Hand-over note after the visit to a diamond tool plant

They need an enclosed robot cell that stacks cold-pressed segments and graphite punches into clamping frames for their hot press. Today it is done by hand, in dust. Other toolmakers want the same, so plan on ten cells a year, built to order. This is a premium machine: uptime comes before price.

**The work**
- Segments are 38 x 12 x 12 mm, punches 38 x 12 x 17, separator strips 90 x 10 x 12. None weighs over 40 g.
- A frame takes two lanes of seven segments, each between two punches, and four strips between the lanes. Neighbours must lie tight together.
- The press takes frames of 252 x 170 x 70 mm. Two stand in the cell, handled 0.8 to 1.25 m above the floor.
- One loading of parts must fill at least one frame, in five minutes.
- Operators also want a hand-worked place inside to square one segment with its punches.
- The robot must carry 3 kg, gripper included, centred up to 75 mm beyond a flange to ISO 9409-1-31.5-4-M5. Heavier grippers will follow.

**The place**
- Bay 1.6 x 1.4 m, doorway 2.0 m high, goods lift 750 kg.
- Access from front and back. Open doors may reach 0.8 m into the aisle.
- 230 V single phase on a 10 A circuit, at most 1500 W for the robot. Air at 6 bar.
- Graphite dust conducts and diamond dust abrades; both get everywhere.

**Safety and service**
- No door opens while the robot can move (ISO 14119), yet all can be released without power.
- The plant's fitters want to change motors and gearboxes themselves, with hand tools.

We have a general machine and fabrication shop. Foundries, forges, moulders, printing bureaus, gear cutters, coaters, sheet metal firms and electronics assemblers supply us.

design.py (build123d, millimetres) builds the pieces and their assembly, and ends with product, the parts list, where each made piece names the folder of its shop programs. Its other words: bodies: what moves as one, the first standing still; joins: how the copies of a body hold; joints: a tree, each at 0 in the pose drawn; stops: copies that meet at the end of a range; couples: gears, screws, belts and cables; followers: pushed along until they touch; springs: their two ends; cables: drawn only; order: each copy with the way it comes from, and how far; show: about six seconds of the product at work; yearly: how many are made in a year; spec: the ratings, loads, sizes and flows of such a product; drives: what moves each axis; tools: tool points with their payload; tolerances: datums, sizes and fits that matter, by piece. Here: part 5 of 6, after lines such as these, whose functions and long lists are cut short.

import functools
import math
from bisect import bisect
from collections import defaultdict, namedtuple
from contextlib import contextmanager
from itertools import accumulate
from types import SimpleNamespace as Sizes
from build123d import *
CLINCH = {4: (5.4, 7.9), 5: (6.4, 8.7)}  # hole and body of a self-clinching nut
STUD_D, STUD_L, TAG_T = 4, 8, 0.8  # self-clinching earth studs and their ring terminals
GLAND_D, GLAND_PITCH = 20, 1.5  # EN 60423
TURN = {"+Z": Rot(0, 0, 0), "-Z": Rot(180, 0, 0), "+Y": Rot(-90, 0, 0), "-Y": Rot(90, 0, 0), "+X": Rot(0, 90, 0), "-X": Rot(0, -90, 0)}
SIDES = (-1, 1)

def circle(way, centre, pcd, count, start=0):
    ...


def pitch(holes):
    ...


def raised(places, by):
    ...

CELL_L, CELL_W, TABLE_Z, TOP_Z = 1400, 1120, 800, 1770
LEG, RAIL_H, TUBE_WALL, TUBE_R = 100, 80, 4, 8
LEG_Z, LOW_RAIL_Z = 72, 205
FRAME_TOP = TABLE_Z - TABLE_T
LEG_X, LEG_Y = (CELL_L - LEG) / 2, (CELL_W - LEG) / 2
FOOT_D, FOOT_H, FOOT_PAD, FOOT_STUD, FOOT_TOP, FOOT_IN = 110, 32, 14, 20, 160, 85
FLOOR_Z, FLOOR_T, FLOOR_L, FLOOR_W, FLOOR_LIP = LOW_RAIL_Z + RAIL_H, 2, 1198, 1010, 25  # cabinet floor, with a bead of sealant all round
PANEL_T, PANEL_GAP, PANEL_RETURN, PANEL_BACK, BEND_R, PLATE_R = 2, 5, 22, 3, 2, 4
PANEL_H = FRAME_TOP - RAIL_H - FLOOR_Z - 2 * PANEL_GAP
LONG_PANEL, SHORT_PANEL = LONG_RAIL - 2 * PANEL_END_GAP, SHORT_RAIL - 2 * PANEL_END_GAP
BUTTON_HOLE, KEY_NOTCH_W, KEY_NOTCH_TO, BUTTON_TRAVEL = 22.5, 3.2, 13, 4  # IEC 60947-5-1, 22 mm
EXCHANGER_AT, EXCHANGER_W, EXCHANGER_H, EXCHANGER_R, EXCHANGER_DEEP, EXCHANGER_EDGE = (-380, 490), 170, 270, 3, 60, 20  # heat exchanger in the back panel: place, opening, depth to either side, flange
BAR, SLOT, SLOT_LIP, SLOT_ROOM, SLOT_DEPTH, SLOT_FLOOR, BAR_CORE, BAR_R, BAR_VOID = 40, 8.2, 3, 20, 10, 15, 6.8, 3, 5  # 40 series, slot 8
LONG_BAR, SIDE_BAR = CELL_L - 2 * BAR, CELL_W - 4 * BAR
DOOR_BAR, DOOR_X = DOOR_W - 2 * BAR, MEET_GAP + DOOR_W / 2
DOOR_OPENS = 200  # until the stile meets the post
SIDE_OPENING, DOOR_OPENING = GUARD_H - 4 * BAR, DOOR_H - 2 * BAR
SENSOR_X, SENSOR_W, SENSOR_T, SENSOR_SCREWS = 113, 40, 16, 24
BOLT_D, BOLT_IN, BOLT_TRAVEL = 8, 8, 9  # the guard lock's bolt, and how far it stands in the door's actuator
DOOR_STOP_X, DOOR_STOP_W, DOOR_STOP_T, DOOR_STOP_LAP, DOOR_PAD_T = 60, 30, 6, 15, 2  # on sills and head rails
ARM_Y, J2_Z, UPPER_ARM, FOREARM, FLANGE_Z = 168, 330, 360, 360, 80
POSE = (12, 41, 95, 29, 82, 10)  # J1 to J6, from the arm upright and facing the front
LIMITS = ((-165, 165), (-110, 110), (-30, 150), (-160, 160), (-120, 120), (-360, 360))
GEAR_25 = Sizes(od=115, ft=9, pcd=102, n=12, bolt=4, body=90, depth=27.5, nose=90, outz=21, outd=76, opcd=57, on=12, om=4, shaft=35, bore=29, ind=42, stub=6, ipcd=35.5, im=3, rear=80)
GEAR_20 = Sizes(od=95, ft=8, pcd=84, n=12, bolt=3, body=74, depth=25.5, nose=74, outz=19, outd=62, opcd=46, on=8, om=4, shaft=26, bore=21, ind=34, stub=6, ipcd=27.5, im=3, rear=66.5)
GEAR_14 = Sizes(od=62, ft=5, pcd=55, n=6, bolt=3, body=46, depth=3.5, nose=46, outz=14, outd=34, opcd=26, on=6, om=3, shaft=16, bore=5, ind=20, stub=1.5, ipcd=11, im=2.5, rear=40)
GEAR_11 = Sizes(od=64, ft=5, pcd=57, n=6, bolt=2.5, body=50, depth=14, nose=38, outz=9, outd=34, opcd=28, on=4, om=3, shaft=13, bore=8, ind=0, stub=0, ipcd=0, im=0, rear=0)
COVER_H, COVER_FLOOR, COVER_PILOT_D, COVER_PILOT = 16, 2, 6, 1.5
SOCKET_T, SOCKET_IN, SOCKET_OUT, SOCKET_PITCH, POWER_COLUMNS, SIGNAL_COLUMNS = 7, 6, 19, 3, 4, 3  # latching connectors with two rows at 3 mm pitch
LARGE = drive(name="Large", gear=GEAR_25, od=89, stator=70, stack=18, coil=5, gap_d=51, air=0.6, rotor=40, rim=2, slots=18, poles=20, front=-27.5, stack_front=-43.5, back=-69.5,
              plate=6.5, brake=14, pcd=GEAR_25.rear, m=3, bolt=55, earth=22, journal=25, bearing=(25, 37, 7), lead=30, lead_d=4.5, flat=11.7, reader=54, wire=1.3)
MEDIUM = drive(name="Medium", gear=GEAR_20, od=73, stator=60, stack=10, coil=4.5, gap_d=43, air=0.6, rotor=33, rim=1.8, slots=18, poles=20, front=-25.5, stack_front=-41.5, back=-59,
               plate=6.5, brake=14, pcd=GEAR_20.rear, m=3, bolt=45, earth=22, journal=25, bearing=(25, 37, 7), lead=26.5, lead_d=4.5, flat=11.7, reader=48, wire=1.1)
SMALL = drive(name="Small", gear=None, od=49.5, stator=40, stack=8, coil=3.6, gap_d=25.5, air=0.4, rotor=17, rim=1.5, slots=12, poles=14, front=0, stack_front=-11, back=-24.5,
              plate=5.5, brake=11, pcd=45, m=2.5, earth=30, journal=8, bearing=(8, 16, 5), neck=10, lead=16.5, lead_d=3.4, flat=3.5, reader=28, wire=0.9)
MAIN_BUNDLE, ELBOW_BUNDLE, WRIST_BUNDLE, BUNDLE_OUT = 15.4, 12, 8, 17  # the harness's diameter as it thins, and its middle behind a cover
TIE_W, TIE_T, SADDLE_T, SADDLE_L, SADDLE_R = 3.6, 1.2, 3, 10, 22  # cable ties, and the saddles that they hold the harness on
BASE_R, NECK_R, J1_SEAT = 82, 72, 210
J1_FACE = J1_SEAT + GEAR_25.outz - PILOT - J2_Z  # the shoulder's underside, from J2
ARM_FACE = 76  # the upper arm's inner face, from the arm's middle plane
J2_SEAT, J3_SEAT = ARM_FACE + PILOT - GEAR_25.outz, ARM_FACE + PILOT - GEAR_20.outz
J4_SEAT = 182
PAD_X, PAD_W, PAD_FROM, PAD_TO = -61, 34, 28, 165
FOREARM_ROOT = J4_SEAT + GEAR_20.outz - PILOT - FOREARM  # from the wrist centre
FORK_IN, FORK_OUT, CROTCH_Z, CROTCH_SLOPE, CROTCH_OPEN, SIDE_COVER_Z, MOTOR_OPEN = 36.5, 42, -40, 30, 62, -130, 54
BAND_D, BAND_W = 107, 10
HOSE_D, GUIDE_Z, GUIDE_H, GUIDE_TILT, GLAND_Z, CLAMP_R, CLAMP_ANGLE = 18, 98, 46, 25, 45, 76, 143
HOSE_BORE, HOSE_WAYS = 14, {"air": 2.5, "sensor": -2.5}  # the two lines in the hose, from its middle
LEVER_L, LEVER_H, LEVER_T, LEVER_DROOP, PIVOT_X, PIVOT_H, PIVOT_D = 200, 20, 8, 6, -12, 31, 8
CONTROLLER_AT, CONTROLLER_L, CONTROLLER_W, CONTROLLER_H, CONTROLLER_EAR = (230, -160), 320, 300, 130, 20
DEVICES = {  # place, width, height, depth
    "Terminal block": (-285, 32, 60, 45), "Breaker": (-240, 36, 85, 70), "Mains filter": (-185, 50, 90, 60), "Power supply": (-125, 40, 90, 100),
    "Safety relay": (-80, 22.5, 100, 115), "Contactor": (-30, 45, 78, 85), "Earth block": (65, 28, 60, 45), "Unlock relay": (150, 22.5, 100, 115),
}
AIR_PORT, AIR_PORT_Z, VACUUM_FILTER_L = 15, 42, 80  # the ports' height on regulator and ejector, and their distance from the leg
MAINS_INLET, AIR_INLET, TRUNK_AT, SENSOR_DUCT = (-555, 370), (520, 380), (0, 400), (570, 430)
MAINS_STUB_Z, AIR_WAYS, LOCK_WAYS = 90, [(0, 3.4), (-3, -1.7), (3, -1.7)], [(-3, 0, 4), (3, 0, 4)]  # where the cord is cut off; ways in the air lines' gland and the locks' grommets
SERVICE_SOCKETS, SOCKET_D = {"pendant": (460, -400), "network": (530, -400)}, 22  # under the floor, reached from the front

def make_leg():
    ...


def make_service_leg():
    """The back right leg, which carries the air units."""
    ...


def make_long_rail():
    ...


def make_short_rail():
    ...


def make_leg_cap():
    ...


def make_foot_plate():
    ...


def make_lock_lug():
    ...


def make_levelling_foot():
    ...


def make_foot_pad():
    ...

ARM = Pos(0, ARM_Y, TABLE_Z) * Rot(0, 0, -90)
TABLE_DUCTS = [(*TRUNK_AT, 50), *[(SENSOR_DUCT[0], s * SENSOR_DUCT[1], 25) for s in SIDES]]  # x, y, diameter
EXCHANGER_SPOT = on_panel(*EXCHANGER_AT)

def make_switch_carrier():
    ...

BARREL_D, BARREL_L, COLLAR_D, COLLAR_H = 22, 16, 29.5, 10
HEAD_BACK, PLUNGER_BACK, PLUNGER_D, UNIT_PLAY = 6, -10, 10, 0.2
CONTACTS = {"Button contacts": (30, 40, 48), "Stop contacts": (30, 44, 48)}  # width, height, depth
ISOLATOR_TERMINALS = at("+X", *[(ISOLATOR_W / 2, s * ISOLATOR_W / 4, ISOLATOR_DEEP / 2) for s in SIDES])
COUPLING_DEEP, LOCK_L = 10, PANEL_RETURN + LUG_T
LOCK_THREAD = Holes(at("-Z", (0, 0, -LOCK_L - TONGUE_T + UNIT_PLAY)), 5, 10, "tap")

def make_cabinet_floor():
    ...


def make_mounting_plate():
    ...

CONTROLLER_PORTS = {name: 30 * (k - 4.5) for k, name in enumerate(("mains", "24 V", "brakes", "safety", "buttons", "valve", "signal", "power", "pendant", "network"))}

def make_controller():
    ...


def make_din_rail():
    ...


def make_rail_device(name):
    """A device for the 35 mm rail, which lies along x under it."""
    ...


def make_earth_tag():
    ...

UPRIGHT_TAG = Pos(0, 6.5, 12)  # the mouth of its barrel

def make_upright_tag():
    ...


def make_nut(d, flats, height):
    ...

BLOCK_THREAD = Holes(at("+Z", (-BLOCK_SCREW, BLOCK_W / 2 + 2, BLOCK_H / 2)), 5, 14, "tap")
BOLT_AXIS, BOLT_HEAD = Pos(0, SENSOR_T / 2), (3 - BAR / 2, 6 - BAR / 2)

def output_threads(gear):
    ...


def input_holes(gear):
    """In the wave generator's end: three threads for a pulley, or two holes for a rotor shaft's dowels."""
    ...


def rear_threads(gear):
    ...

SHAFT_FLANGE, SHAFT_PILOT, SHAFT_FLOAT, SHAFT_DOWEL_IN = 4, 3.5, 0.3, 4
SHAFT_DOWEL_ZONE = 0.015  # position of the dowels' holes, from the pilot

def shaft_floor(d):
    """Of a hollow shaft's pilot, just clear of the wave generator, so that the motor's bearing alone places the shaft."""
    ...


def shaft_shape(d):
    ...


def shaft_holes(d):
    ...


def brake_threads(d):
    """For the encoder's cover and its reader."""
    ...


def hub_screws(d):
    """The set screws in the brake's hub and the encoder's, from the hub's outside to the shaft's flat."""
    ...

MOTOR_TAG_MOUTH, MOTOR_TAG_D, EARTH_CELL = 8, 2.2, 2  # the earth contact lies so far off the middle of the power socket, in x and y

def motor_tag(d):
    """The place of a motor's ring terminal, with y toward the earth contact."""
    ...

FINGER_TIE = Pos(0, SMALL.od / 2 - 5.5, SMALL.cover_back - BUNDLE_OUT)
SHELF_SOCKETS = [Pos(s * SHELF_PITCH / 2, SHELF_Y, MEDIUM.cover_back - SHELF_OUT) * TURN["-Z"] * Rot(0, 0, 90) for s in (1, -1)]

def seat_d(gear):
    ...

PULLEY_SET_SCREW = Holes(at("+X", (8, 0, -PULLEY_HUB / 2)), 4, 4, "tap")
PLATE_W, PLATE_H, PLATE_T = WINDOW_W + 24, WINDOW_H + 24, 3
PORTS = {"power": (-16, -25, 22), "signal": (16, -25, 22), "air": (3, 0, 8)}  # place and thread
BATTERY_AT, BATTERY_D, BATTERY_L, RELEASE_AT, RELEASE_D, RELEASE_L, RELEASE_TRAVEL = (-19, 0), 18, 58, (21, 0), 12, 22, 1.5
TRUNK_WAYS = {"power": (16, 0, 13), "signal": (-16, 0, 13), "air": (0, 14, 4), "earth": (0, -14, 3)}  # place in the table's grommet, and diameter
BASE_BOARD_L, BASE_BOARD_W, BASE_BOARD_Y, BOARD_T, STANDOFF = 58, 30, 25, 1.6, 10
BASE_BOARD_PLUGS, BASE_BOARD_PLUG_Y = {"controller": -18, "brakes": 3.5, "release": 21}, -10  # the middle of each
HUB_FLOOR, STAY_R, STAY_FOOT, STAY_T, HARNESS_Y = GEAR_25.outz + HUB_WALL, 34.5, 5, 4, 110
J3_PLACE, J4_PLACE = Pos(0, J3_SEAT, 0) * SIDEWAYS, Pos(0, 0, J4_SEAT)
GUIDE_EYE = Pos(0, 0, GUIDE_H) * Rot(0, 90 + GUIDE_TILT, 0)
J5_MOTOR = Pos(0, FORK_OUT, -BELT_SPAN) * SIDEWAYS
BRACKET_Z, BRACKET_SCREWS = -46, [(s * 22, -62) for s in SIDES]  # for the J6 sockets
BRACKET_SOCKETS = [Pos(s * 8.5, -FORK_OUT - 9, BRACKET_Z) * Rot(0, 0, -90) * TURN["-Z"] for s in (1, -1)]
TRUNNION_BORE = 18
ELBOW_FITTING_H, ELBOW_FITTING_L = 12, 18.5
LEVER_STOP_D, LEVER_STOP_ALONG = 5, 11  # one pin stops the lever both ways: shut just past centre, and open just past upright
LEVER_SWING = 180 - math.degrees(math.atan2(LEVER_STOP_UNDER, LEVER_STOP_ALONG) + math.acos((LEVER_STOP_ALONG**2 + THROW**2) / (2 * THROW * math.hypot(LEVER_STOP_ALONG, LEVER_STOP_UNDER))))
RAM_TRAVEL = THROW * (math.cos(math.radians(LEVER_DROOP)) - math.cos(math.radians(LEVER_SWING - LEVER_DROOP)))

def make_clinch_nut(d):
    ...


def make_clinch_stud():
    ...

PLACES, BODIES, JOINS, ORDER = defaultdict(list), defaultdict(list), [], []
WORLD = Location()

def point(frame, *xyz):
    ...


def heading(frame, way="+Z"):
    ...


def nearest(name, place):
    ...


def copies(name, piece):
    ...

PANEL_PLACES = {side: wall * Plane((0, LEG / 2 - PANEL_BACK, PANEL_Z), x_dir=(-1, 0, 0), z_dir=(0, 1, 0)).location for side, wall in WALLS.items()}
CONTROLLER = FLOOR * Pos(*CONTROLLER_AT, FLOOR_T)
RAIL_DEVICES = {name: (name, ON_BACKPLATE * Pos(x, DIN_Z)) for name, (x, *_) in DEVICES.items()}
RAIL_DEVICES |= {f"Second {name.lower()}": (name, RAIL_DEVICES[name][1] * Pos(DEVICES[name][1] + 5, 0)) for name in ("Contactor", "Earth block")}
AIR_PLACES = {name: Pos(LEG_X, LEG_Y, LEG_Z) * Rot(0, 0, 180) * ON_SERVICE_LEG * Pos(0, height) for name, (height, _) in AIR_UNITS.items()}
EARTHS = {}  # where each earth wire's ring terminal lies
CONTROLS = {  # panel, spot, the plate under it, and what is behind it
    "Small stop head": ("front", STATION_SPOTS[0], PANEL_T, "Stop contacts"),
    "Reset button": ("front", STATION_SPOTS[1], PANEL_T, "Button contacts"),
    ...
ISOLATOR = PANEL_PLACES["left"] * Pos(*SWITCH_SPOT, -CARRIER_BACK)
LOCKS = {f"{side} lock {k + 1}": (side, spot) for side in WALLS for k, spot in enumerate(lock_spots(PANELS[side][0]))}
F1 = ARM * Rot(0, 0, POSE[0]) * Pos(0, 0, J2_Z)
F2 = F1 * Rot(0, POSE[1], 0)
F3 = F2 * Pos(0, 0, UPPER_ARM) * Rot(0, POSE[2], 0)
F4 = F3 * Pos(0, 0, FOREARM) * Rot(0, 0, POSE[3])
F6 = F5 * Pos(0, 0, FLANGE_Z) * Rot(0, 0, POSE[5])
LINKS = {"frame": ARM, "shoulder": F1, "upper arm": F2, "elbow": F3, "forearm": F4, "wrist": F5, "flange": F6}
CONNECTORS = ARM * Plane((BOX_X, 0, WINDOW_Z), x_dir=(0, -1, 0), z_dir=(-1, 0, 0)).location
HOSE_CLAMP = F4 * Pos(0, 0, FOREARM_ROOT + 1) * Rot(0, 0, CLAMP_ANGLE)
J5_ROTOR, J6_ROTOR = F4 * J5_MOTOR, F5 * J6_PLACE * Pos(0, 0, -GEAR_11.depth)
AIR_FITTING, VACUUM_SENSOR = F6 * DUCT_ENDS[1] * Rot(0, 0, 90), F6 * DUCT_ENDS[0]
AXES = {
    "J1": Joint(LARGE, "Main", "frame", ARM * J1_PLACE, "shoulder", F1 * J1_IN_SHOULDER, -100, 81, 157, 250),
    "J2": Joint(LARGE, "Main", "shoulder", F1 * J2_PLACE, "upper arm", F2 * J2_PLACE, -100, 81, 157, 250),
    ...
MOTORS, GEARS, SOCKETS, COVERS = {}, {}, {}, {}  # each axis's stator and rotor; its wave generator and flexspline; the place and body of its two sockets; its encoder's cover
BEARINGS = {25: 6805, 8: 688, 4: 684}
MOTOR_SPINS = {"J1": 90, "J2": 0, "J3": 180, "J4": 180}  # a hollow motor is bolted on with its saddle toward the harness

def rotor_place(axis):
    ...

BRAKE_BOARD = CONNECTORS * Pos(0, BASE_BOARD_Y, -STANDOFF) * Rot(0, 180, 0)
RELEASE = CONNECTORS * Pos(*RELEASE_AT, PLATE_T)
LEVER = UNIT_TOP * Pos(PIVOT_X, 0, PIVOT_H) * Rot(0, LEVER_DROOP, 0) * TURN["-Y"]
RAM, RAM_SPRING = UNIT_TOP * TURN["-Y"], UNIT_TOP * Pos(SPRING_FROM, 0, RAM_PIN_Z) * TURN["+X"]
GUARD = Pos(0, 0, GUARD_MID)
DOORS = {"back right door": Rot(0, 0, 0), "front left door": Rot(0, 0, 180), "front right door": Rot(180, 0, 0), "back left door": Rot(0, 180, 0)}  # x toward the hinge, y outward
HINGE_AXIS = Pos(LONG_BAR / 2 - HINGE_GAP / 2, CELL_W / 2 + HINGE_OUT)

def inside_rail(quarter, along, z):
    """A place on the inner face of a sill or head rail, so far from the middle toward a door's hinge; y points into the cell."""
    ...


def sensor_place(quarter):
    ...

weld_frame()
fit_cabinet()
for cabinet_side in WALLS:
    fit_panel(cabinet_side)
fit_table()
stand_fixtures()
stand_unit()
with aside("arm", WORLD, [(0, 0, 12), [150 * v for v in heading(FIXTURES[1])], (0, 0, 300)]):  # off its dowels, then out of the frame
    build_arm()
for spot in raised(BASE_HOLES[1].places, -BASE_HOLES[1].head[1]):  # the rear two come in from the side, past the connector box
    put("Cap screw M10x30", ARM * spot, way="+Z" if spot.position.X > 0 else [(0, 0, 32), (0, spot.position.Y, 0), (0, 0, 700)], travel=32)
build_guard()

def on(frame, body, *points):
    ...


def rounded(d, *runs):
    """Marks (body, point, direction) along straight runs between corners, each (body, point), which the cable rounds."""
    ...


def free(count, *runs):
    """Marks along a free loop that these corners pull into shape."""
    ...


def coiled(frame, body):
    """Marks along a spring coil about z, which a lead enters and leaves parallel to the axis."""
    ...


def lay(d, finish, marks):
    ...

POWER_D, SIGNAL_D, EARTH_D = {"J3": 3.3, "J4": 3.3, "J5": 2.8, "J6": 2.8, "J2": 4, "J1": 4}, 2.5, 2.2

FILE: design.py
HARNESS = {("air", None): 4, ("sensor", None): SIGNAL_D, ("earth", None): EARTH_D, **{(axis, kind): d for axis, size in POWER_D.items() for kind, d in (("power", size), ("signal", SIGNAL_D))}}
MAIN_RING = [("J2", "signal"), ("sensor", None), ("J3", "power"), ("J4", "power"), ("J4", "signal"), ("J3", "signal"), ("J2", "power")]
MAIN_RING += [(axis, kind) for axis in ("J5", "J6") for kind in ("power", "signal")] + [("earth", None)]
ELBOW_RING = [core for core in MAIN_RING if core[0] not in ("J2", "earth")]
FLAT_CABLE = 1  # thickness of the ribbons inside the drives
HOSE_LOOP = ((-200, 0, GLAND_Z), (-105, -305, 100), (-470, 40, 140))  # pulls out the loop that pays out as J4 turns
COIL_R, COIL_PITCH, COIL_TURNS, COIL_BEND, COIL_Z = 15, 8, 5, 25, 120  # the tool's leads pay out of a coil as J5 and J6 turn


def lane(core, ring, bundle):
    """A cable's place in a ring of cables round the air line."""
    if core not in ring:
        return 0, 0
    sizes, k = [HARNESS[other] for other in ring], ring.index(core)
    angle, radius = math.pi + 2 * math.pi * (sum(sizes[:k]) + (sizes[k] - sizes[0]) / 2) / sum(sizes), (bundle - max(sizes)) / 2
    return radius * math.cos(angle), radius * math.sin(angle)


def plug(axis, kind, lead):
    """The last run into a drive's power plug or its encoder's."""
    return on(*SOCKETS[axis][kind == "signal"], (0, 0, SOCKET_OUT + lead), (0, 0, SOCKET_OUT))


def inside_arm(name, kind):
    """A cable's corners from the connector plate, through the hollow drives before its own and over the saddle behind each."""
    (u, v), (p, q) = lane((name, kind), MAIN_RING, MAIN_BUNDLE), lane((name, kind), ELBOW_RING, ELBOW_BUNDLE)
    x, y, _ = PORTS[kind or {"air": "air", "sensor": "signal", "earth": "power"}[name]]
    x, y = (x, y) if name == "J1" else (x - v, y - u)
    runs, side = on(CONNECTORS, "frame", (x, y, -8), (x, y, -45)), 1 if name == "air" or kind == "power" else -1
    if name == "J1":
        return runs + plug(name, kind, SOCKETS[name][0][0].position.Z - SOCKET_OUT - runs[-1][1].Z)
    mouth = J1_SEAT + LARGE.cover_back
    runs += on(ARM, "frame", (-2 * SADDLE_R, v, mouth - BUNDLE_OUT - u), (u, v, mouth - BUNDLE_OUT - u), (u, v, mouth))
    mouth = J2_SEAT + LARGE.cover_back
    runs += on(F1, "shoulder", (u, v, J1_FACE + 2), (u, v, v - 54), (u, mouth - BUNDLE_OUT + v, v - 54))
    if name == "J2":
        return runs + on(F1, "shoulder", (u, mouth - BUNDLE_OUT + v, 12), (12 * side, -92, 33)) + plug(name, kind, 24)
    runs += on(F1, "shoulder", (u, mouth - BUNDLE_OUT + v, -v), (u, mouth, -v))
    runs += on(F2, "upper arm", (u, ARM_FACE + 4, -v), (u, HARNESS_Y + v, -v), (u, HARNESS_Y + v, 2 * SADDLE_R))
    if name == "earth":
        tag = EARTHS["upper arm"] * UPRIGHT_TAG
        return runs + on(F2, "upper arm", (-STAY_R, HARNESS_Y + v, 2 * SADDLE_R)) + on(tag, "upper arm", (0, 0, 14), (0, 0, 0))
    mouth = J3_SEAT + MEDIUM.cover_back
    runs += on(F2, "upper arm", (p, HARNESS_Y + q, UPPER_ARM + q), (p, ARM_FACE + 4, UPPER_ARM + q))
    runs += on(F3, "elbow", (p, mouth, q), (p, mouth - BUNDLE_OUT + q, q))
    if name in ("J3", "J4"):  # back in a loop under the cap
        across, out = (-12 * side, 28) if name == "J3" else (-3 * side, 14)
        last = plug(name, kind, out)
        return runs + on(F3, "elbow", (p, mouth - BUNDLE_OUT + q, 37), (across, (F3.inverse() * Pos(last[0][1])).position.Y, 34)) + last
    runs += on(F3, "elbow", (p, mouth - BUNDLE_OUT + q, 48 - q))
    if not kind:
        return runs + on(F3, "elbow", (p, HOSE_WAYS[name], GLAND_Z), (PAD_X - 20, HOSE_WAYS[name], GLAND_Z))
    x, y = 1.8 * side, 1.8 if name == "J5" else -1.8
    runs += on(F3, "elbow", (x, y, 48 - q), (x, y, J4_SEAT + MEDIUM.cover_back))
    level = (J5_MOTOR * FINGER_TIE).position.Z + y
    runs += on(F4, "forearm", (x, y, FOREARM_ROOT + 4), (x, y, -139), (x, y / 2 - 23, level), (x, y - 52, level))
    return runs + plug(name, kind, 18 if name == "J5" else 17)


def over_j3(side, x, y):
    """A J4 lead from its cover, over the J3 motor and down its back, to the back of its socket."""
    socket_x, socket_y, socket_z = (J3_PLACE * Rot(0, 0, MOTOR_SPINS["J3"]) * SHELF_SOCKETS[side < 0]).position
    behind = socket_y + SOCKET_IN + 10
    way = [(-side * MEDIUM.lead, 0, 58), (-17 * side, behind, 46), (socket_x - 5 * side, behind, 0), (socket_x, behind, socket_z)]
    return on(F3, "elbow", *[(u - x, v - y, w + y) for u, v, w in way], (socket_x - x, socket_y + SOCKET_IN, socket_z + y))


def round_trunnion(side, x, z):
    """A J6 lead from the cover's slit, through the trunnion and round a slack bow, to the back of its socket."""
    y, socket_x = BRACKET_SOCKETS[0].position.Y - 2, BRACKET_SOCKETS[side < 0].position.X
    bow = [(0, -FORK_OUT, 0), (0, y, 0), (4 * side, y, 22), (20 * side, y, 16), (22 * side, y, -10), (socket_x, y + 2, -26), (socket_x, y + 2, BRACKET_Z + SOCKET_IN)]
    return on(F4, "forearm", *[(u + x, v + z / 3 * (k > 0), w + z * (k < 2)) for k, (u, v, w) in enumerate(bow)])


def pigtails(axis):
    """From a drive's winding, earth screw, brake and encoder to the backs of its sockets. Their slack is tucked under the cover."""
    d, body = AXES[axis].drive, AXES[axis].holder
    frame = rotor_place(axis) * Pos(0, 0, d.cover_back)

    def lead(size, colour, run, side, x, y):
        if axis == "J6":
            level = COVER_H / 2 - 1 + x
            run = on(frame, body, *run, (d.lead + x, y, level), (d.od / 2 + 3, y, level)) + round_trunnion(side, y, x)
        else:
            run = on(frame, body, *run, (side * d.lead + x, y, SOCKET_IN)) + (over_j3(side, x, y) if axis == "J4" else [])
        lay(size, f"{colour} plastic", rounded(size, run))

    for colour, place in zip(("brown", "black", "grey"), circle("+Z", (0, 0, 0), 1.25 * d.wire, 3, 180)):  # U, V and W
        x, y, _ = place.position
        lead(d.wire, colour, [(d.lead + x, y, d.stack_back - d.coil - d.cover_back)], 1, x, y)
    x, y, z = (Pos(0, 0, -d.cover_back) * motor_tag(d) * Pos(0, MOTOR_TAG_MOUTH, MOTOR_TAG_D / 2 + 0.1)).position
    lead(d.wire, "yellow", [(x, y, z), (d.lead + EARTH_CELL, EARTH_CELL, z)], 1, EARTH_CELL, EARTH_CELL)
    lead(FLAT_CABLE, "red", [(d.lead, 3, COVER_H)], 1, 0, 3)
    r, level = d.reader / 2, COVER_H - 3.5
    if axis == "J6":
        lead(FLAT_CABLE, "grey", [(0.9 * r, -0.45 * r, level)], -1, 3, -3)
    else:
        lead(FLAT_CABLE, "grey", [(-0.7 * r, 0.7 * r, level), (-d.lead, 0.7 * r, level), (-d.lead, 0, level)], -1, 0, 0)


def dress_hose(aside):
    """From the gland on the elbow, round the loop and through the guide, to the gland on the forearm."""
    elbow = F3 * Pos(0, aside)
    eye, grip = elbow * Pos(PAD_X, 0, GUIDE_Z) * TURN["-X"] * GUIDE_EYE, HOSE_CLAMP * Pos(CLAMP_R, -aside, -GLAND_D)
    loop = free(10, on(elbow, "elbow", (PAD_X - 20, 0, GLAND_Z), *HOSE_LOOP), on(eye, "elbow", (0, 0, -240), (0, 0, -10)))
    return loop + free(1, on(eye, "elbow", (0, 0, 10), (0, 0, 40)), on(grip, "forearm", (0, 0, -30), (0, 0, 0)))


def tool_lead(name, aside):
    """From the end of the dress hose, through the coil and a free loop, to the gripper."""
    coil = coiled(HOSE_CLAMP * Pos(CLAMP_R + COIL_R, 0, COIL_Z - aside * 0.6) * Rot(0, 0, 180 + math.degrees(aside / COIL_R)), "forearm")
    marks = rounded(1, on(HOSE_CLAMP * Pos(CLAMP_R, -aside), "forearm", (0, 0, -GLAND_D), (0, 0, 2 * BAND_W))) + coil
    start = [("forearm", coil[-1][1] + coil[-1][2] * ahead) for ahead in (0, 60)]
    if name == "air":
        mouth = AIR_FITTING * Pos(ELBOW_FITTING_L, 0, ELBOW_FITTING_H) * TURN["+X"]
        return marks + free(6, start, on(mouth, "flange", (40, 0, 120), (0, 0, 70), (0, 0, 0))) + rounded(1, on(mouth, "flange", (0, 0, 0), (0, 0, -12)))
    return marks + free(8, start, on(F6, "flange", (10, 190, -20)), on(VACUUM_SENSOR, "flange", (0, 0, 80), (0, 0, 18)))


for (core, core_kind), size in HARNESS.items():
    beside = HOSE_WAYS.get(core)
    lay(size, "yellow plastic" if core == "earth" else "black rubber", rounded(max(size, 3.5), inside_arm(core, core_kind)) + (dress_hose(beside) + tool_lead(core, beside) if beside else []))
lay(HOSE_D, "#1e2428 plastic", dress_hose(0))
for driven_axis in AXES:
    pigtails(driven_axis)
lay(EARTH_D, "yellow plastic", rounded(EARTH_D, on(EARTHS["connector plate"] * UPRIGHT_TAG, "frame", (0, 0, 0), (0, 0, 12)), on(CONNECTORS, "frame", *[(PORTS["power"][0] - 3, PORTS["power"][1] + 8, z) for z in (-24, -8)])))
BOARD_LEADS = {"controller": (PORTS["signal"][0] - 6, PORTS["signal"][1] + 6, -8), "brakes": (PORTS["power"][0] + 8, PORTS["power"][1], -8), "release": (*RELEASE_AT, PLATE_T - RELEASE_L)}
for (x, y, z), along, deep, beside_holder in zip(BOARD_LEADS.values(), BASE_BOARD_PLUGS.values(), (34, 40, 46), ([], [(-4, -8, -40)], [(6, 4, -56), (-6, 16, -56)])):
    lay(2, "red plastic", rounded(2, on(CONNECTORS, "frame", (x, y, z), (x, y, -deep), *beside_holder), on(BRAKE_BOARD, "frame", (along, BASE_BOARD_PLUG_Y, deep - STANDOFF), (along, BASE_BOARD_PLUG_Y, BOARD_T))))
lay(2, "red plastic", rounded(2, on(CONNECTORS, "frame", *[(*BATTERY_AT, PLATE_T - BATTERY_L - k) for k in (0, 9)], *[(PORTS["signal"][0], PORTS["signal"][1] + 8, z) for z in (PLATE_T - BATTERY_L - 9, -8)])))

# ---------------------------------------------------------------- cabinet wiring


def terminal(name, side, level):
    kind, place = RAIL_DEVICES[name]
    _, width, height, deep = DEVICES[kind]
    return place * Pos(side * width / 4, level * height * 3 / 8, deep * 0.7 - 4)


def contact(head, side, level=-1):
    where, spot, _, behind = CONTROLS[head]
    width, length, deep = CONTACTS[behind]
    return PANEL_PLACES[where] * Pos(*spot, -PANEL_T) * Pos(side * width / 4, level * (length / 2 - 6), 3 - deep) * TURN["-Z"]


def port(name):
    return CONTROLLER * Pos(CONTROLLER_PORTS[name], CONTROLLER_W / 2 + 15, 80) * TURN["+Y"]


def wire(d, start, end, *via, leads=(70, 70), finish="dark grey plastic"):
    """From one terminal to another; the z of each points along the cable that leaves it."""
    lay(d, finish, rounded(d, on(start, "frame", (0, 0, 0), (0, 0, leads[0])), on(WORLD, "frame", *via), on(end, "frame", (0, 0, leads[1]), (0, 0, 0))))


DUCT_Z_UNDER = FRAME_TOP - RAIL_H - 35  # the level at which cables cross under the table
wire(9, Pos(*MAINS_INLET, MAINS_STUB_Z), terminal("Terminal block", -1, -1) * Pos(0, 0, 4), (MAINS_INLET[0], 130, 400), leads=(400 - MAINS_STUB_Z, 100), finish="black rubber")
EARTH_WIRES = {  # terminal, and the corners on the way; a panel's wire has slack for lifting it off
    "mounting plate": (("Terminal block", 1, -1), [(-490, 175, 400)]),
    "floor": (("Earth block", -1, -1), [(-150, 130, 330), (-220, 130, 320)]),
    "left": (("Earth block", 1, -1), [(-150, 10, 335), (-560, 200, 335), (-640, 70, 335)]),
    "frame": (("Earth block", -1, 1), [(-140, 100, 600), (-565, 100, 600), (-565, 450, 600)]),
    "table": (("Earth block", 1, 1), [(-100, 170, 650), (-420, 280, 690)]),
    "front": (("Second earth block", -1, -1), [(-80, 60, 320), (100, -400, 320), (-80, -480, 320)]),
    "right": (("Second earth block", 1, -1), [(-20, 150, 320), (540, 150, 335), (540, -110, 335), (640, -110, 335)]),
    "arm": (("Second earth block", -1, 1), [(-70, 177, DUCT_Z_UNDER + 10), *[(0, TRUNK_AT[1] + TRUNK_WAYS["earth"][1], z) for z in (DUCT_Z_UNDER + 10, TABLE_Z + 25)], (42, 330, TABLE_Z + 18)]),
    "back": (("Second earth block", 1, 1), [(0, 150, 400), (230, 170, 335), (230, 440, 320), (70, 490, 320)]),
}
for part, (source, via) in EARTH_WIRES.items():
    wire(3, terminal(*source), EARTHS[part] * Pos(0, 17, 2) * TURN["+Y"], *via, leads=(45, 25), finish="yellow plastic")
ISOLATOR_OUT, ISOLATOR_IN = [ISOLATOR * p for p in raised(ISOLATOR_TERMINALS, -3)]
wire(6, terminal("Terminal block", -1, 1), ISOLATOR_IN, leads=(70, 140))
wire(6, ISOLATOR_OUT, terminal("Breaker", -1, 1), leads=(190, 85))
for source, load, reach in (("Breaker", "Mains filter", 55), ("Mains filter", "Power supply", 70)):
    wire(6, terminal(source, -1, -1), terminal(load, -1, 1), leads=(reach, 55))
wire(6, terminal("Mains filter", 1, -1), terminal("Contactor", -1, 1), leads=(125, 110))
wire(6, terminal("Contactor", -1, -1), terminal("Second contactor", -1, 1), leads=(55, 55))
wire(6, terminal("Second contactor", -1, -1), port("mains"))
wire(4, terminal("Power supply", -1, -1), terminal("Safety relay", -1, 1), leads=(62, 52), finish="blue plastic")
wire(4, terminal("Power supply", 1, -1), port("24 V"), leads=(90, 95), finish="blue plastic")
wire(4, terminal("Power supply", 1, 1), PANEL_PLACES["back"] * Pos(*EXCHANGER_SPOT, -EXCHANGER_DEEP) * Pos(58, 55) * TURN["-Z"], (-285, 115, DUCT_Z_UNDER), (320, 420, DUCT_Z_UNDER), finish="blue plastic")
for contactor, reach in (("Contactor", 52), ("Second contactor", 85)):
    wire(3, terminal("Safety relay", 1, -1), terminal(contactor, 1, 1), leads=(reach, reach + 20), finish="blue plastic")
wire(4, terminal("Safety relay", -1, -1), port("safety"), leads=(110, 75))
wire(3, terminal("Power supply", 1, -1), terminal("Contactor", 1, -1), leads=(65, 75), finish="red plastic")  # the brakes' supply
wire(3, terminal("Contactor", 1, -1), terminal("Second contactor", 1, -1), leads=(40, 40), finish="red plastic")
wire(3, terminal("Second contactor", 1, -1), port("brakes"), leads=(70, 85), finish="red plastic")
wire(3, terminal("Power supply", 1, -1), terminal("Unlock relay", -1, -1), leads=(110, 100), finish="blue plastic")
for contactor, reach in (("Contactor", 150), ("Second contactor", 135)):  # their mirror contacts
    wire(3, terminal(contactor, 1, 1), terminal("Unlock relay", -1, 1), leads=(reach, reach - 21), finish="blue plastic")
wire(3, terminal("Unlock relay", 1, -1), port("safety") * Pos(0, -5), leads=(60, 55))  # the controller's request
for name, (x, y) in SERVICE_SOCKETS.items():
    level, lead = port(name).position.Z, x - 400
    wire(6, Pos(x, y, FLOOR_Z + 10), port(name), (x, port(name).position.Y + lead, level), leads=(level - FLOOR_Z - 10, lead))
# The controls' cables hang down to the floor, with the slack to stand a panel beside the cabinet.
wire(4, contact("Stop head", 1), contact("Small stop head", -1), (-560, 20, 320), (-300, -170, 320), (-470, -420, 320))
wire(4, contact("Small stop head", 1), terminal("Safety relay", 1, 1), (-450, -420, 320), (-60, -300, 320), (-245, 20, 320), leads=(70, 120))
wire(3, contact("Reset button", 1), terminal("Safety relay", -1, 1), (-420, -420, 330), (-40, -320, 330), (-260, 0, 330), leads=(70, 140))
for first, second in (("Door button", "Start button"), ("Start button", "Pause button"), ("Pause button", "Halt button")):
    wire(3, contact(first, 1), contact(second, -1, 1), leads=(25, 25))
wire(4, contact("Halt button", 1), port("buttons"), (-180, -420, 320), (-520, -200, 310), (0, 60, 340), leads=(70, 55))


def out_to_leg(k, inside, outside):
    """Corners of an air unit's line: from a height in the cabinet, down through its gland, under the rail and up the back of the leg to another."""
    (u, v), level, y = AIR_WAYS[k], LOW_RAIL_Z - 45 - 6 * k, CELL_W / 2 + 6 + 5 * k
    x = LEG_X - LEG / 2 + 6
    return [*[(AIR_INLET[0] + u, AIR_INLET[1] - v, z) for z in (inside, level)], (x - 25, y + 6, level), (x, y, LOW_RAIL_Z), (x, y, outside)]


REGULATOR, EJECTOR, VACUUM_FILTER = [place * Pos(0, 0, AIR_PORT_Z) for place in AIR_PLACES.values()]
for k, s in enumerate(SIDES, 1):  # one cable to each solenoid
    valve, socket = AIR_PLACES["Vacuum ejector"] * Pos(0, -10 + 10 * s, 92), port("valve") * Pos(0, -5 * s)
    wire(4, socket, valve, *out_to_leg(k, socket.position.Z, valve.position.Z - 90), point(valve, 44, 0, 20), leads=(35 - 8 * s, 20))
lay(10, "blue plastic", rounded(10, on(REGULATOR, "frame", (-20, AIR_PORT), (-60, AIR_PORT), (-60, -100))))  # from the shop's line
wire(6, REGULATOR * Pos(20, AIR_PORT) * TURN["+X"], EJECTOR * Pos(12, AIR_PORT) * TURN["+X"], leads=(24, 32), finish="blue plastic")
lay(4, "black rubber", rounded(4, on(EJECTOR, "frame", (0, 35)), on(VACUUM_FILTER, "frame", (0, -VACUUM_FILTER_L / 2))))
for name, (x, y, _) in PORTS.items():
    start = CONNECTORS * Pos(x, y, PLATE_T + (16 if name == "air" else 45))
    u, v, size = TRUNK_WAYS[name]
    duct = (TRUNK_AT[0] + u, TRUNK_AT[1] + v)
    end, lead = (VACUUM_FILTER * Pos(0, VACUUM_FILTER_L / 2) * TURN["+Y"], 25) if name == "air" else (port(name), 110)
    level = DUCT_Z_UNDER - (0 if name == "air" else 12 + x * 0.5)
    over = out_to_leg(0, level, end.position.Z + lead) if name == "air" else [(*point(end, 0, 0, lead)[:2], level)]
    wire(size, start, end, (*duct, TABLE_Z), (*duct, level), *over, leads=(duct[1] - start.position.Y, lead), finish="black rubber")
for s in SIDES:  # a side's two locks have their switches in series and their solenoids in parallel; both cables run down the right post
    for k, ((way, _, size), relay) in enumerate(zip(LOCK_WAYS[::-1], ("Safety relay", "Unlock relay"))):
        y, z, x, duct = s * (CELL_W / 2 - BAR - DOOR_STOP_T - 3 - 5 * k), TOP_Z - BAR + 4, LONG_BAR / 2 - 6, (SENSOR_DUCT[0] + way, s * SENSOR_DUCT[1])
        lay(size, "black rubber", rounded(size, on(WORLD, "frame", *[(end * (SENSOR_X - SENSOR_W / 2), y, z) for end in SIDES])))
        end, level = terminal(relay, 1, 1), DUCT_Z_UNDER + 15 + 6 * k
        under = [(*duct, level), (duct[0] - 60, 90 + 5 * s, level), (end.position.X, 90 + 5 * s, level)]
        wire(size, Pos(SENSOR_X + SENSOR_W / 2, y, z) * TURN["+X"], end, (x, y, TABLE_Z + 7), (*duct, TABLE_Z + 22), *under, leads=(x - SENSOR_X - SENSOR_W / 2, 83 - 5 * s), finish="black rubber")


# ================================================================ pieces

STEEL, SHEET, ZINC_SHEET, STAINLESS, SHAFT_STEEL = "mild steel S235", "steel DC01", "galvanised steel DX51D", "stainless steel 304", "steel C45"
ALLOY, PROFILE, CAST = "aluminium 6061-T6", "aluminium 6063-T6", "aluminium A356"
FRAME_PAINT, PANEL_PAINT, ARM_PAINT, GUARD_GREY, PLAIN = "#59636e paint", "#55a01e paint", "#d2d2d0 paint", "#5a5a5c paint", "aluminium"
MADE = {
    (STEEL, FRAME_PAINT): ["Leg", "Service leg", "Long rail", "Short rail", "Leg cap", "Foot plate", "Lock lug", "Switch carrier"],
    (STEEL, "#4a545e paint"): ["Table"],
    (SHEET, PANEL_PAINT): ["Front panel", "Back panel", "Left panel", "Right panel"],
    (SHEET, "black paint"): ["Switch plate"],
    (STAINLESS, "stainless steel"): ["Control plate", "Connector plate", "Motor plate"],
    (ZINC_SHEET, "zinc steel"): ["Cabinet floor", "Mounting plate"],
    (PROFILE, GUARD_GREY): ["Post", "Side rail", "Sill", "Head rail", "Hinge stile", "Lock stile", "Door foot rail", "Door head rail"],
    ("PC", "clear"): ["Side pane", "Door pane", "Roof pane"],
    (CAST, ARM_PAINT): ["Arm base", "Shoulder", "Upper arm", "Elbow", "Forearm", "Wrist"],
    ("PA12", ARM_PAINT): ["Shoulder cap", "Shoulder lid", "J2 cover", "J3 cover", "Elbow cap", "Forearm cover", "Fork plug"],
    ("PA12", "black plastic"): ["Large encoder cover", "Elbow encoder cover", "Medium encoder cover", "Bend encoder cover", "Small encoder cover", "Harness stay", "Hose guide", "Hose clamp", "Socket bracket"],
    (ALLOY, PLAIN): ["Large motor housing", "Medium motor housing", "Small motor housing", "Large end plate", "Medium end plate", "Small end plate", "Pulley bridge", "Trunnion", "Gripper", "Pedestal flange", "Column", "Station plate", "Nest plate", "Long stop", "Short stop", "Tray", "Follower", "Teach block"],
    (ALLOY, "#3c3c3e paint"): ["Short tray block", "Long tray block", "Unit head", "Lever fork", "Jaw"],
    (SHAFT_STEEL, "steel"): ["Large rotor shaft", "Medium rotor shaft", "Small rotor shaft", "Bend input shaft", "Tool flange"],
    ("structural steel S355", "blackened steel"): ["Stop pin"],
    (SHAFT_STEEL, "nickel"): ["Clamping frame", "Pressure plate", "Thrust pad"],
    (SHAFT_STEEL, "blackened steel"): ["Ram", "Ram shoe"],
    ("spring steel", "steel"): ["Ram spring"],
    (STEEL, "#2a4a1a paint"): ["Unit stand", "Lever"],
    ("FR4", "green"): ["Brake board"],
}


def tapped(*patterns):
    return [{"male": False, "d": h.d, "pitch": pitch(h), "from": point(p, 0, 0), "to": point(p, 0, 0, -h.depth)} for h in patterns for p in h.places]


def thread(male, d, pitch, z0, z1):
    return [{"male": male, "d": d, "pitch": pitch, "from": [0, 0, z0], "to": [0, 0, z1]}]


def bought(what, material, finish, grams=None, threads=None, **more):
    return {"bought": what, "material": material, "finish": finish, **({"grams": grams} if grams else {}), **({"threads": threads} if threads else {}), **more}


def reducer(name, gear, what, grams):
    return {
        f"{name} circular spline": bought(what, "steel", "steel", grams[0], tapped(rear_threads(gear)) if gear.rear else None),
        f"{name} flexspline": bought(what, "steel", "steel", grams[1], tapped(output_threads(gear))),
        f"{name} wave generator": bought(what, "steel", "blackened steel", grams[2], tapped(input_holes(gear)) if gear is GEAR_14 else None),
    }


def motor(d, torque, amps, grams, hold, brake_grams, encoder_grams):
    kit, brake = f"frameless servo motor kit {d.stator} x {d.stack}, {torque} N m, 320 V winding, {amps} A, 5000 rpm", f"thin spring-applied brake {hold} N m, 24 V 5 W, bore {d.journal} with a flat"
    encoder = f"inductive absolute kit encoder {d.reader}, bore {d.journal}, 19 bit, multi-turn with battery backing, 5 V 0.3 W, RS-485"
    return {
        f"{d.name} stator": bought(kit, "laminated silicon steel", "steel", grams[0] + grams[1] / 3),
        f"{d.name} windings": bought(kit, "copper, potted", "copper", grams[1] / 3),
        f"{d.name} rotor": bought(kit, "steel ring with neodymium magnets", "nickel", grams[2]),
        f"{d.name} brake": bought(brake, "steel", "blackened steel", brake_grams[0], tapped(*brake_threads(d))),
        f"{d.name} brake disc": bought(brake, "steel", "steel", brake_grams[1], tapped(hub_screws(d)[0])),
        f"{d.name} encoder reader": bought(encoder, "aluminium", "green", encoder_grams[0]),
        f"{d.name} encoder scale": bought(encoder, "aluminium", "aluminium", encoder_grams[1], tapped(hub_screws(d)[1])),
    }


BARREL, BARREL_NUT = thread(True, BARREL_D, 1.5, 0, -BARREL_L), thread(False, BARREL_D, 1.5, 0, -BARREL_L)
BUTTONS = {"Reset button": "white", "Door button": "dark grey", "Start button": "white", "Pause button": "yellow", "Halt button": "#c81e1e"}
FOOT, CUP = "levelling foot 110, M20 x 130, damped, 15 kN", "flat suction cup 8 mm on a long M5 nipple, nitrile, 1.7 N"
PUSH, STOP = "push button 22 mm with return spring, IP65", "emergency stop button 22 mm, mushroom head 30 or 40, latching, IP65"
KNOB, LOCK = "isolator handle 22 mm with detent and shaft, lockable", "quarter-turn lock M22 with detent, double-bit key, IP65"
GUARD_LOCK, DOOR_STOP = "coded safety switch with solenoid guard lock and auxiliary release, 1000 N, 24 V 3 W, two channels", "door stop for slot 8, with rubber face"
RELEASE_BUTTON = "push button 12 mm with return spring, 2 NO, 24 V 3 A, IP67"
BOUGHT = {
    "Levelling foot": bought(FOOT, "steel", "zinc steel", 1150, thread(True, FOOT_STUD, 2.5, FOOT_H + 12, FOOT_TOP)),
    "Foot pad": bought(FOOT, "rubber NBR", "black rubber"),
    "Nut M20": {"bought": "ISO4032 M20"},
    "Nut M4": {"bought": "ISO4032 M4"},
    **{f"Clinch nut M{d}": {"bought": f"CLINCH M{d}"} for d in CLINCH},
    "Clinch stud": {"bought": f"STUD M{STUD_D}x{STUD_L}"},
    **{name: {"bought": f"ORING {name.split()[1]}"} for name in PLACES if name.startswith("O-ring")},  # nitrile, 50 Shore A

    "Window ring": bought("O-ring 95 x 2, laid round the window", "rubber NBR", "black rubber"),
    **{name: {"bought": f"ISO2338 {name.split()[1]}"} for name in PLACES if name.startswith("Dowel")},
    "Panel pin": bought("locating pin 6 with hexagon collar, M4", "steel", "zinc steel", None, thread(True, 4, 0.7, 0, -5)),
    **{f"{name} panel seal": bought(f"self-adhesive lip seal, as a frame {length} x {PANEL_H}", "rubber EPDM", "black rubber") for name, length in (("Long", LONG_PANEL), ("Short", SHORT_PANEL))},
    "Button collar": bought(PUSH, "PA6", "black plastic", 12, BARREL),
    **{name: bought(PUSH, "PC", f"{colour} plastic", 3) for name, colour in BUTTONS.items()},
    "Stop collar": bought(STOP, "PA6", "black plastic", 12, BARREL),
    "Small stop head": bought(STOP, "PA6", "#d8321e plastic", 14),
    "Stop head": bought(STOP, "PA6", "#c81414 plastic", 22),
    "Switch collar": bought(KNOB, "PA6", "black plastic", 12, BARREL),
    "Switch knob": bought(KNOB, "PA6", "#d9d4dc plastic", 32),
    "Button contacts": bought("contact block 1 NO, 24 V 4 A, with fixing nut", "PA6", "dark grey plastic", 30, BARREL_NUT),
    "Stop contacts": bought("contact block 2 NC, positive opening, 24 V 4 A, with fixing nut", "PA6", "yellow plastic", 40, BARREL_NUT),
    "Main switch": bought("base-mounted isolator switch with door coupling, 2 poles, 230 V 20 A", "PA6", "dark grey plastic", 130),
    "Lock barrel": bought(LOCK, "zinc", "chrome", None, thread(True, BARREL_D, 1.5, 0, UNIT_PLAY - LOCK_L)),
    "Lock insert": bought(LOCK, "zinc", "chrome", None, tapped(LOCK_THREAD)),
    "Lock tongue": bought("flat tongue for a quarter-turn lock, square 7", "steel", "zinc steel"),
    "Pendant socket": bought("socket M22 for the teach pendant, 17 poles, 24 V, with its bridging plug", "zinc", "nickel", 95, thread(True, SOCKET_D, 1.5, 0, -10)),
    "Network socket": bought("Ethernet socket M22, IP67, with its plug", "zinc", "nickel", 70, thread(True, SOCKET_D, 1.5, 0, -10)),
    "Heat exchanger": bought("closed-circuit air-to-air heat exchanger for an opening of 170 x 270, 8 W/K, with two fans, 24 V 10 W, IP54, and its gasket", "aluminium", "light grey paint", 5000),
    "Controller": bought("robot controller, six servo drivers, 230 V 1500 W, safe stop 1 and torque off, safely limited position and speed, 16 I/O", "steel", "light grey paint", 8300),
    "DIN rail": bought("top-hat rail EN 60715 35 x 7.5, cut to length", "steel", "zinc steel"),
    "Terminal block": bought("rail terminals L, N, PE, 2.5 mm2, 24 A", "PA6", "grey plastic", 45),
    "Earth block": bought("rail earth terminals, four ways, 2.5 mm2", "PA6", "#9db52a plastic", 50),
    "Breaker": bought("circuit breaker C10 with 30 mA residual current trip of type B (RCBO), 2 poles, 230 V 10 A", "PA6", "white plastic", 230),
    "Mains filter": bought("low-leakage mains filter 230 V 10 A", "steel", "zinc steel", 450),
    "Power supply": bought("rail power supply 230 V to 24 V 5 A, 120 W", "aluminium", "aluminium", 550),
    "Safety relay": bought("safety relay 24 V, two channels, instant and 0.5 s delayed outputs, manual reset, PL e", "PA6", "yellow plastic", 190),
    "Unlock relay": bought("safety time relay for guard locks, 24 V, two channels, 1 s on-delay, output 24 V 2 A, PL e", "PA6", "yellow plastic", 170),
    "Contactor": bought("contactor 230 V 12 A, coil 24 V 4 W, auxiliary contact 24 V 4 A and mirror contact", "PA6", "dark grey plastic", 340),
    "Filter regulator": bought("air filter and regulator G1/4, 10 bar, with lockable venting shut-off, gauge and automatic drain", "zinc", "grey paint", 320),
    "Vacuum ejector": bought("vacuum ejector with silencer, supply and blow-off solenoid valves 24 V 2 W, 6 bar, IP65", "PBT", "dark grey plastic", 170),
    "Vacuum filter": bought("in-line vacuum filter, 5 um, clear bowl, 4 mm tube, in its holder", "PC", "light grey plastic", 45),
    "Upright earth tag": bought("crimp ring terminal M4, bent 90 degrees, 1.5-2.5 mm2", "copper, tinned", "tin"),
    **{f"Motor earth tag M{d.m}": bought(f"crimp ring terminal M{d.m}, narrow, 0.25-1 mm2", "copper, tinned", "tin") for d in (LARGE, SMALL)},
    "Earth tag": bought("crimp ring terminal M4, 1.5-2.5 mm2", "copper, tinned", "tin"),
    "Gland M25": bought("cable gland M25 x 1.5", "PA6", "dark grey plastic", None, thread(True, 25, 1.5, 0, -10)),
    "Triple gland M25": bought("cable gland M25 x 1.5 with an insert for three 4 mm lines", "PA6", "dark grey plastic", None, thread(True, 25, 1.5, 0, -10)),
    "Gland nut": bought("lock nut M25 x 1.5", "PA6", "dark grey plastic", None, thread(False, 25, 1.5, 0, 6)),
    "Gland M20": bought("conduit gland M20 x 1.5 with a slit sealing insert for a 4 mm and a 2.5 mm line", "PA6", "light grey plastic", None, thread(True, GLAND_D, GLAND_PITCH, 0, -10)),
    "Hose gland": bought("conduit gland M20 x 1.5, long thread", "PA6", "black plastic", None, thread(True, GLAND_D, GLAND_PITCH, 0, -15)),
    "Hose gland nut": bought("lock nut M20 x 1.5", "PA6", "black plastic", None, thread(False, GLAND_D, GLAND_PITCH, 0, 5)),
    **{f"Grommet {d}": bought(f"slit cable grommet {d}", "rubber EPDM", "black rubber") for d in (TRUNNION_BORE, *[d for _, _, d in TABLE_DUCTS])},
    **{f"{name} gasket": bought(f"slot gasket 8 for 6 mm panes, {length} long", "TPE", "black rubber") for name, length in (("Post", SIDE_OPENING), ("Rail", SIDE_BAR), ("Stile", DOOR_OPENING), ("Door rail", DOOR_BAR))},
    **{f"{side} leaf": bought(f"{side.lower()} leaf of a hinge with a knock-out pin, for 40 mm profile", "zinc", "black paint") for side in ("Post", "Door")},
    "Hinge pin": bought("hinge pin 8 x 83", "steel", "blackened steel"),
    "Handle": bought("bow handle 120, for two M5 screws from the front", "PA6-GF30", "black plastic"),
    "Door sensor": bought(GUARD_LOCK, "zinc", "light grey paint", 90),
    "Door bolt": bought(GUARD_LOCK, "stainless steel", "stainless steel"),
    "Door release": bought(GUARD_LOCK, "brass", "nickel"),
    "Door actuator": bought("coded actuator for a guard lock", "zinc", "light grey paint", 90),
    "Door stop": bought(DOOR_STOP, "zinc", "dark grey paint"),
    "Door stop pad": bought(DOOR_STOP, "rubber NBR", "black rubber"),
    "Roof block": bought("panel fixing block for slot 8, M5", "PA6-GF30", "grey plastic", None, tapped(BLOCK_THREAD)),
    **reducer("Main", GEAR_25, "high-torque hollow-shaft strain wave reducer with crossed roller bearing, size 25, ratio 100, 87 N m", (1428, 420, 200)),
    **reducer("Elbow", GEAR_20, "hollow-shaft strain wave reducer with crossed roller bearing, size 20, ratio 100, 40 N m", (938, 276, 130)),
    **reducer("Roll", GEAR_20, "hollow-shaft strain wave reducer with crossed roller bearing, size 20, ratio 50, 25 N m", (938, 276, 130)),
    **reducer("Bend", GEAR_14, "flat strain wave reducer with crossed roller bearing, size 14, ratio 100, 5.4 N m", (150, 62, 18)),
    **reducer("Twist", GEAR_11, "mini strain wave reducer with crossed roller bearing and a lip seal round its output, size 11, ratio 50, 3.5 N m", (230, 40, 14)),
    **motor(LARGE, 1.25, 2.4, (160.6, 110, 112.5), 1.5, (380, 70), (24, 7)),
    **motor(MEDIUM, 0.5, 1.1, (67.9, 70, 53.6), 0.8, (250, 48), (17, 5)),
    **motor(SMALL, 0.1, 0.3, (29.5, 30, 22.4), 0.15, (95, 18), (7, 2)),
    **{f"Bearing {n} {ring} ring": {"bought": f"BEARING {n}"} for n in BEARINGS.values() for ring in ("inner", "outer")},
    **{f"{d.name} joint seal": bought(f"face lip seal {seat_d(d.gear)}", "rubber NBR", "black rubber") for d in (LARGE, MEDIUM)},
    "Bend felt ring": bought("felt ring 41 x 45, 1.2 thick, greased", "wool felt", "light grey plastic", 0.1),
    **{f"Lead sleeve {d.lead_d}": bought(f"glass-braid insulating sleeve {d.lead_d}, cut to length", "glass fibre, varnished", "white plastic") for d in (LARGE, SMALL)},
    "Drive socket": bought("keyed latching connector, 2 x 4 poles at 3 mm pitch, 600 V 8 A, panel socket and plug", "PA6", "black plastic", 3),
    "Encoder socket": bought("keyed latching connector, 2 x 3 poles at 3 mm pitch, gold contacts, panel socket and plug", "PA6", "white plastic", 2.5),
    "Motor pulley": bought("flanged GT2 pulley with hub and set screw, 30 teeth, bore 8", "aluminium", "aluminium", None, tapped(PULLEY_SET_SCREW)),
    "Reducer pulley": bought("flanged GT2 pulley for three screws, 30 teeth, bore 5", "aluminium", "aluminium"),
    "Belt": bought("GT2 timing belt, 220 long, 6 wide", "rubber", "black rubber", 1.5, flexible=True),
    **{f"Cable tie {d}": bought("cable tie 3.6 x 140, nylon, 180 N", "PA66", "white plastic", flexible=True) for d in (MAIN_BUNDLE, ELBOW_BUNDLE, WRIST_BUNDLE)},
    "Stop buffer": bought("polyurethane tube 16 x 22, 90 Shore A, cut to length", "polyurethane rubber", "black rubber"),
    "Standoff M3": bought("brass spacer M3 x 10, tapped through", "brass", "brass", None, thread(False, 3, 0.5, 0, STANDOFF)),
    **{f"{name} connector": bought(f"keyed connector M22, 26 poles, {rating}, socket and plug", "zinc", "nickel", 95, thread(True, 22, 1.5, 0, -10)) for name, rating in (("Power", "400 V 8 A"), ("Signal", "screened, 24 V 2 A"))},
    "Battery holder": bought("panel-mount holder M18 with screw cap, IP67, and its 3.6 V AA lithium battery", "PA6", "black plastic", 30, thread(True, BATTERY_D, 1, 0, -12)),
    "Release collar": bought(RELEASE_BUTTON, "brass", "nickel", 9, thread(True, RELEASE_D, 1, 0, -12)),
    "Release button": bought(RELEASE_BUTTON, "PC", "yellow plastic", 1),
    "Air connector": bought("bulkhead push-in fitting M8, 4 mm tube", "brass", "nickel", 12, thread(True, 8, 1, 0, -10)),
    "Panel nut M22": bought("panel nut M22 x 1.5", "brass", "nickel", None, thread(False, 22, 1.5, 0, 4)),
    **{f"Panel nut M{d}": bought(f"panel nut M{d} x 1", "brass", "nickel", None, thread(False, d, 1, 0, 4)) for d in (8, RELEASE_D, BATTERY_D)},
    "Air fitting": bought("push-in elbow M5, 4 mm tube", "PBT", "#1f8f9c plastic", 5, thread(True, 5, 0.8, 0, -4)),
    "Vacuum sensor": bought("vacuum switch M5, 24 V, PNP", "brass", "nickel", 8, thread(True, 5, 0.8, 0, -4)),
    "Cup fitting": bought(CUP, "brass", "nickel", None, thread(True, 5, 0.8, 0, -5)),
    "Suction cup": bought(CUP, "rubber NBR", "black rubber"),
    "Lever grip": bought("push-on grip for flat bar 20 x 8", "TPE", "#3f7d1e plastic"),
    "Jaw pad": bought("rubber strip 14 x 3, 40 Shore A, cut to length", "rubber NBR", "black rubber"),
    **{f"Mica {name}": bought(f"insulating {name} of a sintering mould", "mica", "#2c2a26 plastic", prop=True) for name in ("end plate", "side plate", "pad")},
    **{f"Graphite {name}": bought(f"graphite {name} of a sintering mould", "graphite", colour, prop=True) for name, colour in (("block", "#8a8a88 plastic"), ("separator", "#8a8a88 plastic"), ("filler", "#8a8a88 plastic"), ("closer", "#38383a plastic"))},
    **{name: bought("segments between graphite punches, as stacked", "graphite", "#2f8c96 plastic", prop=True) for name in ("Stacked row", "Started row")},
    "Separator row": bought("graphite separators", "graphite", "#a5a3a0 plastic", prop=True),
    "Segment row": bought("cold-pressed segments", "sintered bronze", "#3f8f1a plastic", prop=True),
    "Punch row": bought("graphite punches", "graphite", "#1f4fc0 plastic", prop=True),
}
SCREWS = {"Cap screw": "ISO4762", "Button screw": "ISO7380", "Sunk screw": "ISO10642", "Set screw": "ISO4026"}
PIECES = {
    **{name: {"folder": name.lower().replace(" ", "_"), "material": material, "finish": finish} for (material, finish), names in MADE.items() for name in names},
    **{name: {"bought": f"{norm} {name.split()[-1]}"} for kind, norm in SCREWS.items() for name in PLACES if name.startswith(kind)},
    **BOUGHT,
}

# ================================================================ motion


def hinge(name, parent, child, frame, way="+Z", **more):
    return {"name": name, "type": "hinge", "on": parent, "moves": child, "at": point(frame, 0, 0), "axis": heading(frame, way), **more}


def slide(name, frame, way, travel, **more):
    return {**hinge(name, "frame", name, frame, way, range=[0, travel], **more), "type": "slide"}


def unit_pair(fixed, moving, place):
    """The two parts of a bought unit whose own detent keeps its setting."""
    return [nearest(moving, place), nearest(fixed, place)]


CHAIN = list(LINKS)
# The ranges are the arm's own. In the cell the controller's safely monitored zones keep it off panes and fixtures, and the hose clamp off the upper arm.
ARM_JOINTS = [hinge(axis, CHAIN[k], CHAIN[k + 1], j.seat, "-Z" if axis == "J5" else "+Z", range=[end - POSE[k] for end in LIMITS[k]]) for k, (axis, j) in enumerate(AXES.items())]
ROTOR_JOINTS = [hinge(f"{axis} rotor", j.holder, f"{axis} rotor", J5_ROTOR if axis == "J5" else j.seat) for axis, j in AXES.items()]
BOLT_JOINTS = [slide(f"{name} bolt", sensor_place(quarter) * BOLT_AXIS, "+Z", BOLT_TRAVEL) for name, quarter in DOORS.items()]
BOLT_JOINTS += [hinge(f"{name} release", "frame", f"{name} release", place, range=[0, 90], holds_by=unit_pair("Door sensor", "Door release", place)) for name, place in zip(DOORS, PLACES["Door release"])]
DOOR_JOINTS = [
    hinge(name, "frame", name, GUARD * quarter * HINGE_AXIS, "-Z", range=[0, DOOR_OPENS], after={f"{name} bolt": BOLT_TRAVEL}, holds_by=unit_pair("Door actuator", "Door bolt", sensor_place(quarter)))
    for name, quarter in DOORS.items()
]
CONTROL_JOINTS = [
    *[slide(name.lower(), PLACES[name][0], "-Z", BUTTON_TRAVEL) for name in BUTTONS],
    *[slide(name.lower(), PLACES[name][0], "-Z", BUTTON_TRAVEL, holds_by=unit_pair("Stop collar", name, PLACES[name][0])) for name in ("Small stop head", "Stop head")],
    slide("release button", RELEASE, "-Z", RELEASE_TRAVEL),
    hinge("switch knob", "frame", "switch knob", ISOLATOR, range=[0, 90], holds_by=unit_pair("Switch collar", "Switch knob", ISOLATOR)),
    *[hinge(name, "frame", name, place, "+Z" if spot[0] > 0 else "-Z", range=[0, 90], holds_by=unit_pair("Lock barrel", "Lock insert", place)) for (name, (_, spot)), place in zip(LOCKS.items(), PLACES["Lock barrel"])],
]
OTHER_JOINTS = [
    hinge("J5 pulley", "forearm", "J5 pulley", AXES["J5"].seat, "-Z"),
    hinge("lever", "frame", "lever", LEVER, range=[0, round(LEVER_SWING, 1)], holds_by="hand"),
    slide("ram", RAM_SPRING, "+Z", round(RAM_TRAVEL, 2)),
]
STOPS = [
    {"joint": name, "at": 0, "between": [nearest(piece, inside_rail(quarter, DOOR_STOP_X, z)) for piece in ("Door stop pad", rail)]}
    for name, quarter in DOORS.items() for rail, z in (("Door foot rail", TABLE_Z), ("Door head rail", TOP_Z))
]
STOPS += [{"joint": "lever", "at": end, "between": ["Lever-1", f"Dowel {LEVER_STOP_D}x24-1"]} for end in OTHER_JOINTS[1]["range"]]
COUPLES = [{"follows": "J5 pulley" if axis == "J5" else f"{axis} rotor", "drive": axis, "ratio": j.ratio, "between": GEARS[axis], "unit": True} for axis, j in AXES.items()]
COUPLES.append({"follows": "J5 rotor", "drive": "J5 pulley", "between": ["Motor pulley-1", "Reducer pulley-1"], "belt": "Belt-1"})


def shaft_tolerances(d):
    """A hollow shaft's dowels go into the wave generator together with its pilot."""
    datums = [[d.gear.ipcd / 2, 0, shaft_floor(d)], [shaft_shape(d).bore[-1][0] / 2, 0, shaft_floor(d) + SHAFT_PILOT / 2]]
    return {"datums": datums, "features": [{"at": point(place, 0, 0, -SHAFT_DOWEL_IN / 2), "position": SHAFT_DOWEL_ZONE} for place in shaft_holes(d)[0].places]}


def move(seconds, *angles):
    return {"move": {axis: angle - drawn for axis, angle, drawn in zip(AXES, angles, POSE)}, "seconds": seconds}


CLEAR_OF_ALL, CLEAR_LEFT = (0, 22, 92, 10, 85, -40), (-60, 22, 92, -20, 85, -90)
OVER_FRAME, IN_FRAME = (12.8, 51.2, 69.3, 28.8, 95.1, -34), (16.5, 51.2, 79.5, 31, 84.7, -36.5)
OVER_SEGMENTS, ON_SEGMENTS = (-64, 43, 93, -24, 84, -93), (-66.4, 43.7, 98.8, -25.4, 77.6, -91.7)
OVER_PUNCHES, ON_PUNCHES = (62, 45, 88, 55, 60, -12), (65.1, 48.3, 87.7, 57.6, 56.5, -13.9)
SHOW = [
    move(0.4, *OVER_FRAME), move(0.4, *CLEAR_OF_ALL), move(0.7, *OVER_PUNCHES), move(0.3, *ON_PUNCHES), move(0.3, *OVER_PUNCHES),
    move(0.7, *CLEAR_OF_ALL), move(0.4, *OVER_FRAME), move(0.3, *IN_FRAME), move(0.3, *OVER_FRAME), move(0.4, *CLEAR_OF_ALL),
    move(0.5, *CLEAR_LEFT), move(0.3, *OVER_SEGMENTS), move(0.3, *ON_SEGMENTS), move(0.3, *OVER_SEGMENTS), move(0.3, *CLEAR_LEFT),
    {"move": {"door button": BUTTON_TRAVEL, "front left door bolt": BOLT_TRAVEL, "front right door bolt": BOLT_TRAVEL}, "seconds": 0.3},
    {"move": {"door button": 0, "front left door": 105, "front right door": 105}, "seconds": 1},
    {"move": {"lever": 90 + LEVER_DROOP}, "seconds": 0.6},
]


if __name__ == "__main__":
    assembly = Compound(children=[
        *copies("Leg", make_leg()),  # Leg
        *copies("Service leg", make_service_leg()),  # Service leg
        *copies("Long rail", make_long_rail()),  # Long rail
        *copies("Lock lug", make_lock_lug()),  # Lock lug
        *copies("Switch carrier", make_switch_carrier()),  # Switch carrier
        *copies("Short rail", make_short_rail()),  # Short rail
        *copies("Leg cap", make_leg_cap()),  # Leg cap
        *copies("Foot plate", make_foot_plate()),  # Foot plate
        *copies("Levelling foot", make_levelling_foot()),  # Levelling foot
        *copies("Foot pad", make_foot_pad()),  # Foot pad
        *copies("Nut M20", make_nut(20, 30, 18)),  # Nut M20
        *copies("Cabinet floor", make_cabinet_floor()),  # Cabinet floor
        *copies("Clinch nut M5", make_clinch_nut(5)),  # Clinch nut M5
        *copies("Clinch stud", make_clinch_stud()),  # Clinch stud
        *copies("Earth tag", make_earth_tag()),  # Earth tag
        *copies("Upright earth tag", make_upright_tag()),  # Upright earth tag
        *copies("Nut M4", make_nut(4, 7, 3.2)),  # Nut M4
        *copies("Controller", make_controller()),  # Controller
        *copies("Mounting plate", make_mounting_plate()),  # Mounting plate
        *copies("DIN rail", make_din_rail()),  # DIN rail
        *copies("Terminal block", make_rail_device("Terminal block")),  # Terminal block
        *copies("Breaker", make_rail_device("Breaker")),  # Breaker
        *copies("Mains filter", make_rail_device("Mains filter")),  # Mains filter
        *copies("Power supply", make_rail_device("Power supply")),  # Power supply
